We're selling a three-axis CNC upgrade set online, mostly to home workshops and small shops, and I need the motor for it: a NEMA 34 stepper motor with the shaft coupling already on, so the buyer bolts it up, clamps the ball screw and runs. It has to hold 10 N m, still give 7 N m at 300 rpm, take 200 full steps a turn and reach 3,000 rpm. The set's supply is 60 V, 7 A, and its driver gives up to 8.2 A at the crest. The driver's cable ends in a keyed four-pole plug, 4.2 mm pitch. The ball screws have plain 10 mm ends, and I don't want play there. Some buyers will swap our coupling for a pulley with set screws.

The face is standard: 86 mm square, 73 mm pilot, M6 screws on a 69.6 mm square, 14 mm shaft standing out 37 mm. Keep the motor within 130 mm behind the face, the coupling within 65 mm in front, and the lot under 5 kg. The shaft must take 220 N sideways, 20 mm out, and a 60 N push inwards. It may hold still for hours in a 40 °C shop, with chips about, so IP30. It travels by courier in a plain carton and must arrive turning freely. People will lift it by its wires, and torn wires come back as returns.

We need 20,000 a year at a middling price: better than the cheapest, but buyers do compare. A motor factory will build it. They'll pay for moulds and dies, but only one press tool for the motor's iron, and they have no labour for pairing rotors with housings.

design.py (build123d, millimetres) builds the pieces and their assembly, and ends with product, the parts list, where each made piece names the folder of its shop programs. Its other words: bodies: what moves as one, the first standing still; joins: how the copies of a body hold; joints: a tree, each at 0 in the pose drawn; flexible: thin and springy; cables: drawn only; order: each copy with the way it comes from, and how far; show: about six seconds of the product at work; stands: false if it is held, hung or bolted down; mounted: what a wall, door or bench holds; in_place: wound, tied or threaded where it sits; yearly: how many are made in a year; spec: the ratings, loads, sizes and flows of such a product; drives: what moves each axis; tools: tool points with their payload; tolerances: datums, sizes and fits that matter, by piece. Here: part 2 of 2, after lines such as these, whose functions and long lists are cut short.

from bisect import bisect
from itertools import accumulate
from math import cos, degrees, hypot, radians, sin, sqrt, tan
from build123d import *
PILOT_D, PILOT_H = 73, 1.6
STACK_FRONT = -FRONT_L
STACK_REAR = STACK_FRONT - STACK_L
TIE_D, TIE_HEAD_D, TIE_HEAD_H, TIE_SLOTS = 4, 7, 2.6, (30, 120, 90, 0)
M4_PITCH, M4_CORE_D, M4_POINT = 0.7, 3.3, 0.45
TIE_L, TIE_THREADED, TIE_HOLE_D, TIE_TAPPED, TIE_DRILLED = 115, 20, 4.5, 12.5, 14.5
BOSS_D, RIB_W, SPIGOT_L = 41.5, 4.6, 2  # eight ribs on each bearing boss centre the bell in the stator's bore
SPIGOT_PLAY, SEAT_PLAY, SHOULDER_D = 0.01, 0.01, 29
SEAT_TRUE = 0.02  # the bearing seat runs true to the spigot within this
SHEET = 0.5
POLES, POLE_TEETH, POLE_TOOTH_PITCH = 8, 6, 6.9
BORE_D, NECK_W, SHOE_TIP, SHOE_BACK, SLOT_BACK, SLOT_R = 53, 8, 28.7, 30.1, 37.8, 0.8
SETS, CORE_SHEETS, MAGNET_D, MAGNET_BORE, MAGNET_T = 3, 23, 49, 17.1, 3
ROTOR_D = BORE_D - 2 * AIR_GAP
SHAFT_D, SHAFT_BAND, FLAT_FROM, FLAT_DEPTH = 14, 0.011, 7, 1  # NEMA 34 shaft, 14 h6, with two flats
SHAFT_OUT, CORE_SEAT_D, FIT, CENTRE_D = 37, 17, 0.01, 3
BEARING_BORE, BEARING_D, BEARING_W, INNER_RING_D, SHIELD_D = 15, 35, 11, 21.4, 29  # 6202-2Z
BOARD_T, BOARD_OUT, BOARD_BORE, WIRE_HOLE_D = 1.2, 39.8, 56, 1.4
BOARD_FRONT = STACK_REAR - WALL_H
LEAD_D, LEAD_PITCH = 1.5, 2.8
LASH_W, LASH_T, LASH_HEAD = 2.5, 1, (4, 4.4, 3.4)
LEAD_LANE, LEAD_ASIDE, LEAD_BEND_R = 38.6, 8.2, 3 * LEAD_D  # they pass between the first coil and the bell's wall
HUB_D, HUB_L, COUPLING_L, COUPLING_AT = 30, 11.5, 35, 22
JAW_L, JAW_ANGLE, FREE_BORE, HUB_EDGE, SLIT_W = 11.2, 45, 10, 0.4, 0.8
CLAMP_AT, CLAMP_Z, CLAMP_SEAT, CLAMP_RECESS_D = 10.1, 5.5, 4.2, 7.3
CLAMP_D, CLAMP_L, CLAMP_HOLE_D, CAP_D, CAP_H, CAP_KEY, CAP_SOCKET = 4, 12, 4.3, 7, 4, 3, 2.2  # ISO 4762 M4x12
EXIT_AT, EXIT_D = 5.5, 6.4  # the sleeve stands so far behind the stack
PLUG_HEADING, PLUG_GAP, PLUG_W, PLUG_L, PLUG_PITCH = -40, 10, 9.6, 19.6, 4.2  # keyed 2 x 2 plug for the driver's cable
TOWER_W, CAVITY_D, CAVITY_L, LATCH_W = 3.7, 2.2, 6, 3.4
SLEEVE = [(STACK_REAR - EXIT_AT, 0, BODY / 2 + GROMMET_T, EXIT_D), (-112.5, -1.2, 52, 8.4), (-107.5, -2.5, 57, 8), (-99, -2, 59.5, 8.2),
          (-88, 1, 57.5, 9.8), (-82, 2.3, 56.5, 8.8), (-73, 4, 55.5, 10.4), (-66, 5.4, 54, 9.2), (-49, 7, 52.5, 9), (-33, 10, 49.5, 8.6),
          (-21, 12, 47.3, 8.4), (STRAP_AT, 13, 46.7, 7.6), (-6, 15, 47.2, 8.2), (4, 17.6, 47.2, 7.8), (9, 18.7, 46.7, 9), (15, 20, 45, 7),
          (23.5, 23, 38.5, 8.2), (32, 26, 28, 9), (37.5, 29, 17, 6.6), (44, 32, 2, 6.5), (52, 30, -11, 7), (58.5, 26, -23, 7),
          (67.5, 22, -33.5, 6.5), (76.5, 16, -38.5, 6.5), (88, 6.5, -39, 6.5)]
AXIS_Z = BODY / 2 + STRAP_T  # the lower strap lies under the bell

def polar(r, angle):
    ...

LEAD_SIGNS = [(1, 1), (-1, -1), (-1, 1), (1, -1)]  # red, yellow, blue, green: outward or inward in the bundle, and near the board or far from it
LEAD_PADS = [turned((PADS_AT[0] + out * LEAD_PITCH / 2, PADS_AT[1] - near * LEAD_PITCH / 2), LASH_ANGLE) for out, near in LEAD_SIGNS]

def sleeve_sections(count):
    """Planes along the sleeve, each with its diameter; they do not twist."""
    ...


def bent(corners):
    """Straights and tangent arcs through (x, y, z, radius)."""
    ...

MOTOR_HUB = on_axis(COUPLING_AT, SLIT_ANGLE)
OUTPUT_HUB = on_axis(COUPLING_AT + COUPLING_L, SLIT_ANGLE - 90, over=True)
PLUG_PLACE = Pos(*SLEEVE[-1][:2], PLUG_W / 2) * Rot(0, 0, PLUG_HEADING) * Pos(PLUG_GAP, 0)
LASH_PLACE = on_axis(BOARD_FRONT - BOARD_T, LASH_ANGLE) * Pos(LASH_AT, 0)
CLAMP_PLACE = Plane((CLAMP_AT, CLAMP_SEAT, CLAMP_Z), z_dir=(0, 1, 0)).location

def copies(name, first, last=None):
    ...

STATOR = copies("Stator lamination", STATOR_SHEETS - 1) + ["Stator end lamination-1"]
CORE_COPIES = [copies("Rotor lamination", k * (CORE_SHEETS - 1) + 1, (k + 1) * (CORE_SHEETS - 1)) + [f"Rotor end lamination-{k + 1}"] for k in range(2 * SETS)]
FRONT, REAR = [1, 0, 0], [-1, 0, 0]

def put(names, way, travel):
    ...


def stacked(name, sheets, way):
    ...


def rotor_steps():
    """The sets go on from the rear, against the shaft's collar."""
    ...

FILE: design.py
def lead(k, colour):
    """One lead, from its pad on the ring board through tie, grommet and sleeve into the plug. Only its stripped end is bent tightly."""
    (out, near), (y, z), half = LEAD_SIGNS[k], LEAD_PADS[k], LEAD_D / 2
    tied, heading = (LASH_PLACE * Pos(out * half, 0, BOARD_T + LEAD_D - near * half)).position, -LASH_PLACE.y_axis.direction
    x, lane = STACK_REAR - EXIT_AT - near * half, AXIS_Z + LEAD_LANE + out * half
    line = bent([(*tied - heading * LASH_W, 0), (*tied + heading * LASH_W, LEAD_BEND_R), (tied.X, -LEAD_ASIDE - out * half / 2, lane, LEAD_BEND_R),
                 (x, -out * half, lane, LEAD_BEND_R + (1 - out) * half), (x, -out * half, AXIS_Z + SLEEVE[0][2], 0)])
    points = [[(face, y, AXIS_Z + z), FRONT] for face in (BOARD_FRONT - BOARD_T, BOARD_FRONT)] + [[line @ (n / 12), line % (n / 12)] for n in range(12)]
    sections = sleeve_sections(46)
    for plane, _ in sections[:8] + sections[9::2]:
        points.append([plane.from_local_coords((-out * half, near * half)) + Vector(0, 0, AXIS_Z), plane.z_dir])
    plane = sections[-1][0]
    aside = plane.from_local_coords((-out, near)) - plane.origin
    across = Vector(polar(1, PLUG_HEADING + 90))
    cavity = [PLUG_PITCH / 2 * (1 if v > 0 else -1) for v in (aside.dot(across), aside.Z)]
    points += [[(PLUG_PLACE * Pos(x, *cavity)).position, plane.z_dir] for x in (0, CAVITY_L)]
    return {"d": LEAD_D, "finish": f"{colour} plastic", "through": [["frame", list(at), list(way)] for at, way in points]}


def band(diameter, z, size, **more):
    """The tolerance of a round face about a piece's own axis."""
    return {"at": [0, 0, z], "d": diameter, "size": size, **more}


def bell_bands(face):
    """The spigot centres a bell in the stator's bore; its bearing seat is turned in the same chucking."""
    return [band(BORE_D - SPIGOT_PLAY, face - SPIGOT_L / 2, "js6"), band(BEARING_D + SEAT_PLAY, face + BEARING_W / 2, "JS6", position=SEAT_TRUE)]


CLAMP_WAYS = [list((place * CLAMP_PLACE).z_axis.direction) for place in (MOTOR_HUB, OUTPUT_HUB)]
HUB_THREAD = [{"male": False, "d": CLAMP_D, "pitch": M4_PITCH, "from": [CLAMP_AT, -SLIT_W / 2, CLAMP_Z], "to": [CLAMP_AT, -sqrt(HUB_D ** 2 / 4 - CLAMP_AT ** 2), CLAMP_Z]}]
ON_AXIS = [0, 0, AXIS_Z]

product = {
    "name": "NEMA 34 hybrid stepper motor with jaw coupling",
    "yearly": 20000,
    "pieces": {
        "Front bell": {"folder": "front_bell", "material": "aluminium A380", "finish": "aluminium"},
        "Rear bell": {"folder": "rear_bell", "material": "aluminium A380", "finish": "aluminium"},
        "Stator lamination": {"folder": "stator_lamination", "material": "electrical steel M400-50A", "finish": "black paint", "inside": "steel"},
        "Stator end lamination": {"folder": "stator_end_lamination", "material": "electrical steel M400-50A", "finish": "black paint", "inside": "steel"},
        "Slot liner": {"folder": "slot_liner", "material": "PET film between aramid paper", "finish": "white plastic", "flexible": True},
        "End insulator": {"folder": "end_insulator", "material": "PA6-GF30", "finish": "white plastic"},
        "Coil": {"folder": "coil", "material": "copper", "finish": "copper", "flexible": True},
        "Ring board": {"folder": "ring_board", "material": "FR4", "finish": "green plastic"},
        "Shaft": {"folder": "shaft", "material": "stainless steel 303", "finish": "polished stainless steel"},
        "Rotor lamination": {"folder": "rotor_lamination", "material": "electrical steel M400-50A", "finish": "steel"},
        "Rotor end lamination": {"folder": "rotor_end_lamination", "material": "electrical steel M400-50A", "finish": "steel"},
        "Set spacer": {"folder": "set_spacer", "material": "aluminium 5052-H32", "finish": "aluminium"},
        "Bearing spacer": {"folder": "bearing_spacer", "material": "aluminium 6061-T6", "finish": "aluminium"},
        "Grommet": {"folder": "grommet", "material": "rubber FKM", "finish": "black rubber"},
        "Motor hub": {"bought": "clamp hub of a 30 x 35 jaw coupling (LK20-C30), bore 14 H7", "material": "aluminium 7075-T6", "finish": "aluminium", "grams": 20, "threads": HUB_THREAD},
        "Output hub": {"bought": "clamp hub of a 30 x 35 jaw coupling (LK20-C30), bore 10 H7", "material": "aluminium 7075-T6", "finish": "aluminium", "grams": 23, "threads": HUB_THREAD},
        "Spider": {"bought": "spider of a 30 x 35 jaw coupling, 98 Shore A, 12.5 N m rated, 25 N m at most", "material": "TPU", "finish": "#e0b000 plastic", "grams": 4},
        "Magnet": {"bought": "NdFeB N35SH ring magnet 49 x 17.1 x 3, magnetised axially", "material": "NdFeB", "finish": "nickel", "grams": 37},
        "Bearing inner ring": {"bought": "BEARING 6202"},  # 6202-2Z, greased for life; balls, cage and shields are drawn with the outer ring
        "Bearing outer ring": {"bought": "BEARING 6202"},
        "Wave washer": {"bought": "wave spring washer 34.4 x 28.4 x 0.5 for a 6202 seat, free height 2.6, 100 N at 1.6", "material": "spring steel", "finish": "blackened steel", "grams": 1.2, "flexible": True},
        "Shim": {"bought": "shim ring 34.4 x 28.4 x 0.5 for a 6202 seat, from a set in steps of 0.1", "material": "steel", "finish": "steel", "grams": 1.2},
        "Tie screw": {"bought": "JIS B1111 pan head screw M4x115, cross recess and slot", "material": "steel", "finish": "zinc steel", "grams": 12,
                      "threads": [{"male": True, "d": TIE_D, "pitch": M4_PITCH, "from": [0, 0, TIE_THREADED - TIE_L], "to": [0, 0, -TIE_L]}]},
        "Lock washer": {"bought": "DIN 7980 spring lock washer M4", "material": "spring steel", "finish": "zinc steel", "grams": 0.2},
        "Clamp screw": {"bought": "ISO4762 M4x12", "finish": "blackened steel"},
        "Sleeve": {"bought": "heat-shrink sleeve 12/3, polyolefin, adhesive-lined", "material": "polyolefin", "finish": "#cc3a1a plastic", "grams": 6, "flexible": True},
        "Plug": {"bought": "keyed 4-pole plug, 4.2 mm pitch, 9 A 600 V, with crimp contacts", "material": "PA6", "finish": "white plastic", "grams": 2},
        "Lead tie": {"bought": "cable tie 2.5 x 100, PA46 for 150 C, 80 N", "material": "PA46", "finish": "white plastic", "grams": 0.2, "flexible": True},
        "Upper tie": {"bought": "cable tie 3.6 x 150, nylon", "material": "PA6", "finish": "#e8e0d4 plastic", "grams": 0.7, "flexible": True},
        "Lower tie": {"bought": "cable tie 3.6 x 250, nylon", "material": "PA6", "finish": "#e8e0d4 plastic", "grams": 1, "flexible": True},
        "Tie sleeve": {"bought": "heat-shrink sleeve 4/2, polyolefin", "material": "polyolefin", "finish": "#e03028 plastic", "grams": 0.2, "flexible": True},
    },
    "bodies": {
        "frame": ["Front bell-1"],
        "rotor": ["Shaft-1", *sum(CORE_COPIES, []), *copies("Magnet", SETS), *copies("Set spacer", SETS - 1), "Bearing spacer-1",
                  *copies("Bearing inner ring", 2), "Motor hub-1", "Spider-1", "Output hub-1", *copies("Clamp screw", 2)],
    },
    "joins": [
        # The die presses each sheet's pegs into the next, and varnish bonds the stack; only the bond is listed
        *[[a, b, "glue"] for stack in [STATOR, *CORE_COPIES] for a, b in zip(stack, stack[1:])],
        *[[core[0], "Shaft-1", "glue"] for core in CORE_COPIES],
        *[[f"Magnet-{k // 2 + 1}", core[-1], "glue"] for k, core in enumerate(CORE_COPIES)],
        *[[f"Set spacer-{k}", core[0], "glue"] for k in range(1, SETS) for core in CORE_COPIES[2 * k - 1:2 * k + 1]],
        *[[ring_copy, "Shaft-1", "press"] for ring_copy in copies("Bearing inner ring", 2)],
        *[[coil_copy, "Ring board-1", "solder"] for coil_copy in copies("Coil", POLES)],
        *[[coil_copy, "End insulator-1", "glue"] for coil_copy in copies("Coil", POLES)],  # impregnating varnish
        ["Ring board-1", "End insulator-2", "glue"],  # the same varnish, on wall and fences
        ["Lead tie-1", "Ring board-1", "tie"],
        ["Motor hub-1", "Shaft-1", "clamp"],
        ["Spider-1", "Motor hub-1", "press"],
        ["Spider-1", "Output hub-1", "press"],
        ["Sleeve-1", "Grommet-1", "press"],
        ["Upper tie-1", "Lower tie-1", "tie"],  # a pawl in each head catches the other strap's teeth
        ["Lower tie-1", "Front bell-1", "tie"],
        ["Tie sleeve-1", "Upper tie-1", "tie"],  # only threaded on the strap, and captive once the straps are closed
    ],
    "joints": [{"name": "shaft", "type": "hinge", "on": "frame", "moves": "rotor", "at": ON_AXIS, "axis": FRONT}],
    "drives": [{"joint": "shaft", "by": ["Coil-1", "Magnet-2"], "rated": 7, "peak": 10, "speed": 18000, "brake": False}],
    "tools": [{"on": "Shaft-1", "at": [20, 0, AXIS_Z], "payload_kg": 22}],
    # One rail: 60 V, 7 A from the machine's supply feeds a two-phase chopper driver (80 V, 8.2 A) in the cabinet, and the machine's
    # stop button cuts that rail. Bridge A drives coils 2, 4, 6, 8 by the red and green leads, bridge B coils 3, 5, 7, 1 by the yellow
    # and blue ones: 5.8 A a phase (8.2 A at the crest), through plug, 20 AWG leads and ring board. The rail is fused in the cabinet
    # and isolated from the mains, so the case needs no earth wire. The motor has no brake, encoder, sensor or fan.
    "cables": [lead(k, colour) for k, colour in enumerate(("red", "yellow", "blue", "green"))],
    "order": [
        stacked("stack", STATOR, FRONT),
        {"group": "wired board", "steps": [{"put": ["Ring board-1"]}, {"put": ["Lead tie-1"], "in_place": "tied"}]},  # over the soldered leads
        {"group": "stator", "steps": [
            {"put": ["@stack"]},
            put(copies("Slot liner", POLES), FRONT, 100),
            put("End insulator-1", FRONT, 10),
            put("End insulator-2", REAR, 10),
            {"put": copies("Coil", POLES), "in_place": "wound"},
            put("@wired board", REAR, 15)]},  # on the stripped coil ends, which are soldered; the stator is varnished, honed and painted
        *[stacked(f"core {k + 1}", core, REAR if k % 2 else FRONT) for k, core in enumerate(CORE_COPIES)],
        {"group": "rotor", "steps": [
            {"put": ["Shaft-1"]},
            *rotor_steps(),  # a sleeve presses them on the collar while the adhesive cures; ground before the bearings go on
            put("Bearing spacer-1", REAR, 20),
            put(["Bearing inner ring-1", "Bearing outer ring-1"], FRONT, 60),
            put(["Bearing inner ring-2", "Bearing outer ring-2"], REAR, 15)]},
        {"put": ["Rear bell-1"]},
        put("Shim-1", FRONT, 20),  # 0.5 thick, plus what the stack is longer than 89
        put("Wave washer-1", FRONT, 20),
        put("Grommet-1", FRONT, 15),
        put("@stator", FRONT, 20),  # its leads are drawn through the grommet as it goes down
        {"put": ["Sleeve-1"], "in_place": "threaded"},  # it is on the leads already, and is drawn out through the grommet up to its bead
        put("@rotor", FRONT, 120),
        put("Front bell-1", FRONT, 60),
        put(copies("Lock washer", 4), FRONT, 10),
        put(copies("Tie screw", 4), FRONT, 120),  # crosswise to 1.4 N m; the rotor is magnetised in the closed motor
        put("Motor hub-1", FRONT, 20),  # bore and shaft are degreased
        put("Clamp screw-1", CLAMP_WAYS[0], 20),  # with thread locker, to 3.5 N m
        put("Spider-1", FRONT, 15),
        put("Output hub-1", FRONT, 15),
        put("Clamp screw-2", CLAMP_WAYS[1], 20),  # likewise, once the degreased ball screw is in
        put("Plug-1", (*polar(1, PLUG_HEADING), 0), 10),
        {"put": ["Lower tie-1"], "in_place": "tied"},
        {"group": "sleeved tie", "steps": [{"put": ["Upper tie-1"]}, {"put": ["Tie sleeve-1"], "in_place": "threaded"}]},
        {"put": ["@sleeved tie"], "in_place": "tied"},  # the straps span the mounting holes, so they are cut off before the motor is bolted on
    ],
    "show": [{"move": {"shaft": 90}, "seconds": 1}, {"move": {"shaft": 180}, "seconds": 1}, {"move": {"shaft": 900}, "seconds": 2}, {"move": {"shaft": 0}, "seconds": 2}],
    # Spigots, seats, bore and rotor together keep the air gap. The bore is honed and gauged on the whole stack, and the rotor is
    # ground on the shaft's centres, true to its journals within 0.01; both sizes stand with each sheet
    "tolerances": {
        "Front bell": {"features": [*bell_bands(STACK_FRONT), band(PILOT_D, PILOT_H / 2, "h7")]},
        "Rear bell": {"features": bell_bands(0)},
        **{name: {"features": [band(BORE_D, SHEET / 2, "H5")]} for name in ("Stator lamination", "Stator end lamination")},
        **{name: {"features": [band(ROTOR_D, SHEET / 2, "js5")]} for name in ("Rotor lamination", "Rotor end lamination")},
        "Shaft": {"features": [band(SHAFT_D - FIT, FLAT_FROM / 2, [round(FIT - SHAFT_BAND, 3), FIT])]},
    },
    "stands": False, "mounted": ["Front bell-1"],
    "spec": {"grams": 4000,
             "volts": 60, "watts": 33,
             "ip": 30, "mates": [["Front bell-1", "NEMA 34"]],
             "loads": [{"on": "Shaft-1", "newtons": 220, "way": [0, 0, -1], "at": [20, 0, AXIS_Z]}, {"on": "Shaft-1", "newtons": 60, "way": REAR, "at": [SHAFT_OUT, 0, AXIS_Z]},
                       {"joint": "shaft", "newton_metres": 10}]},
}
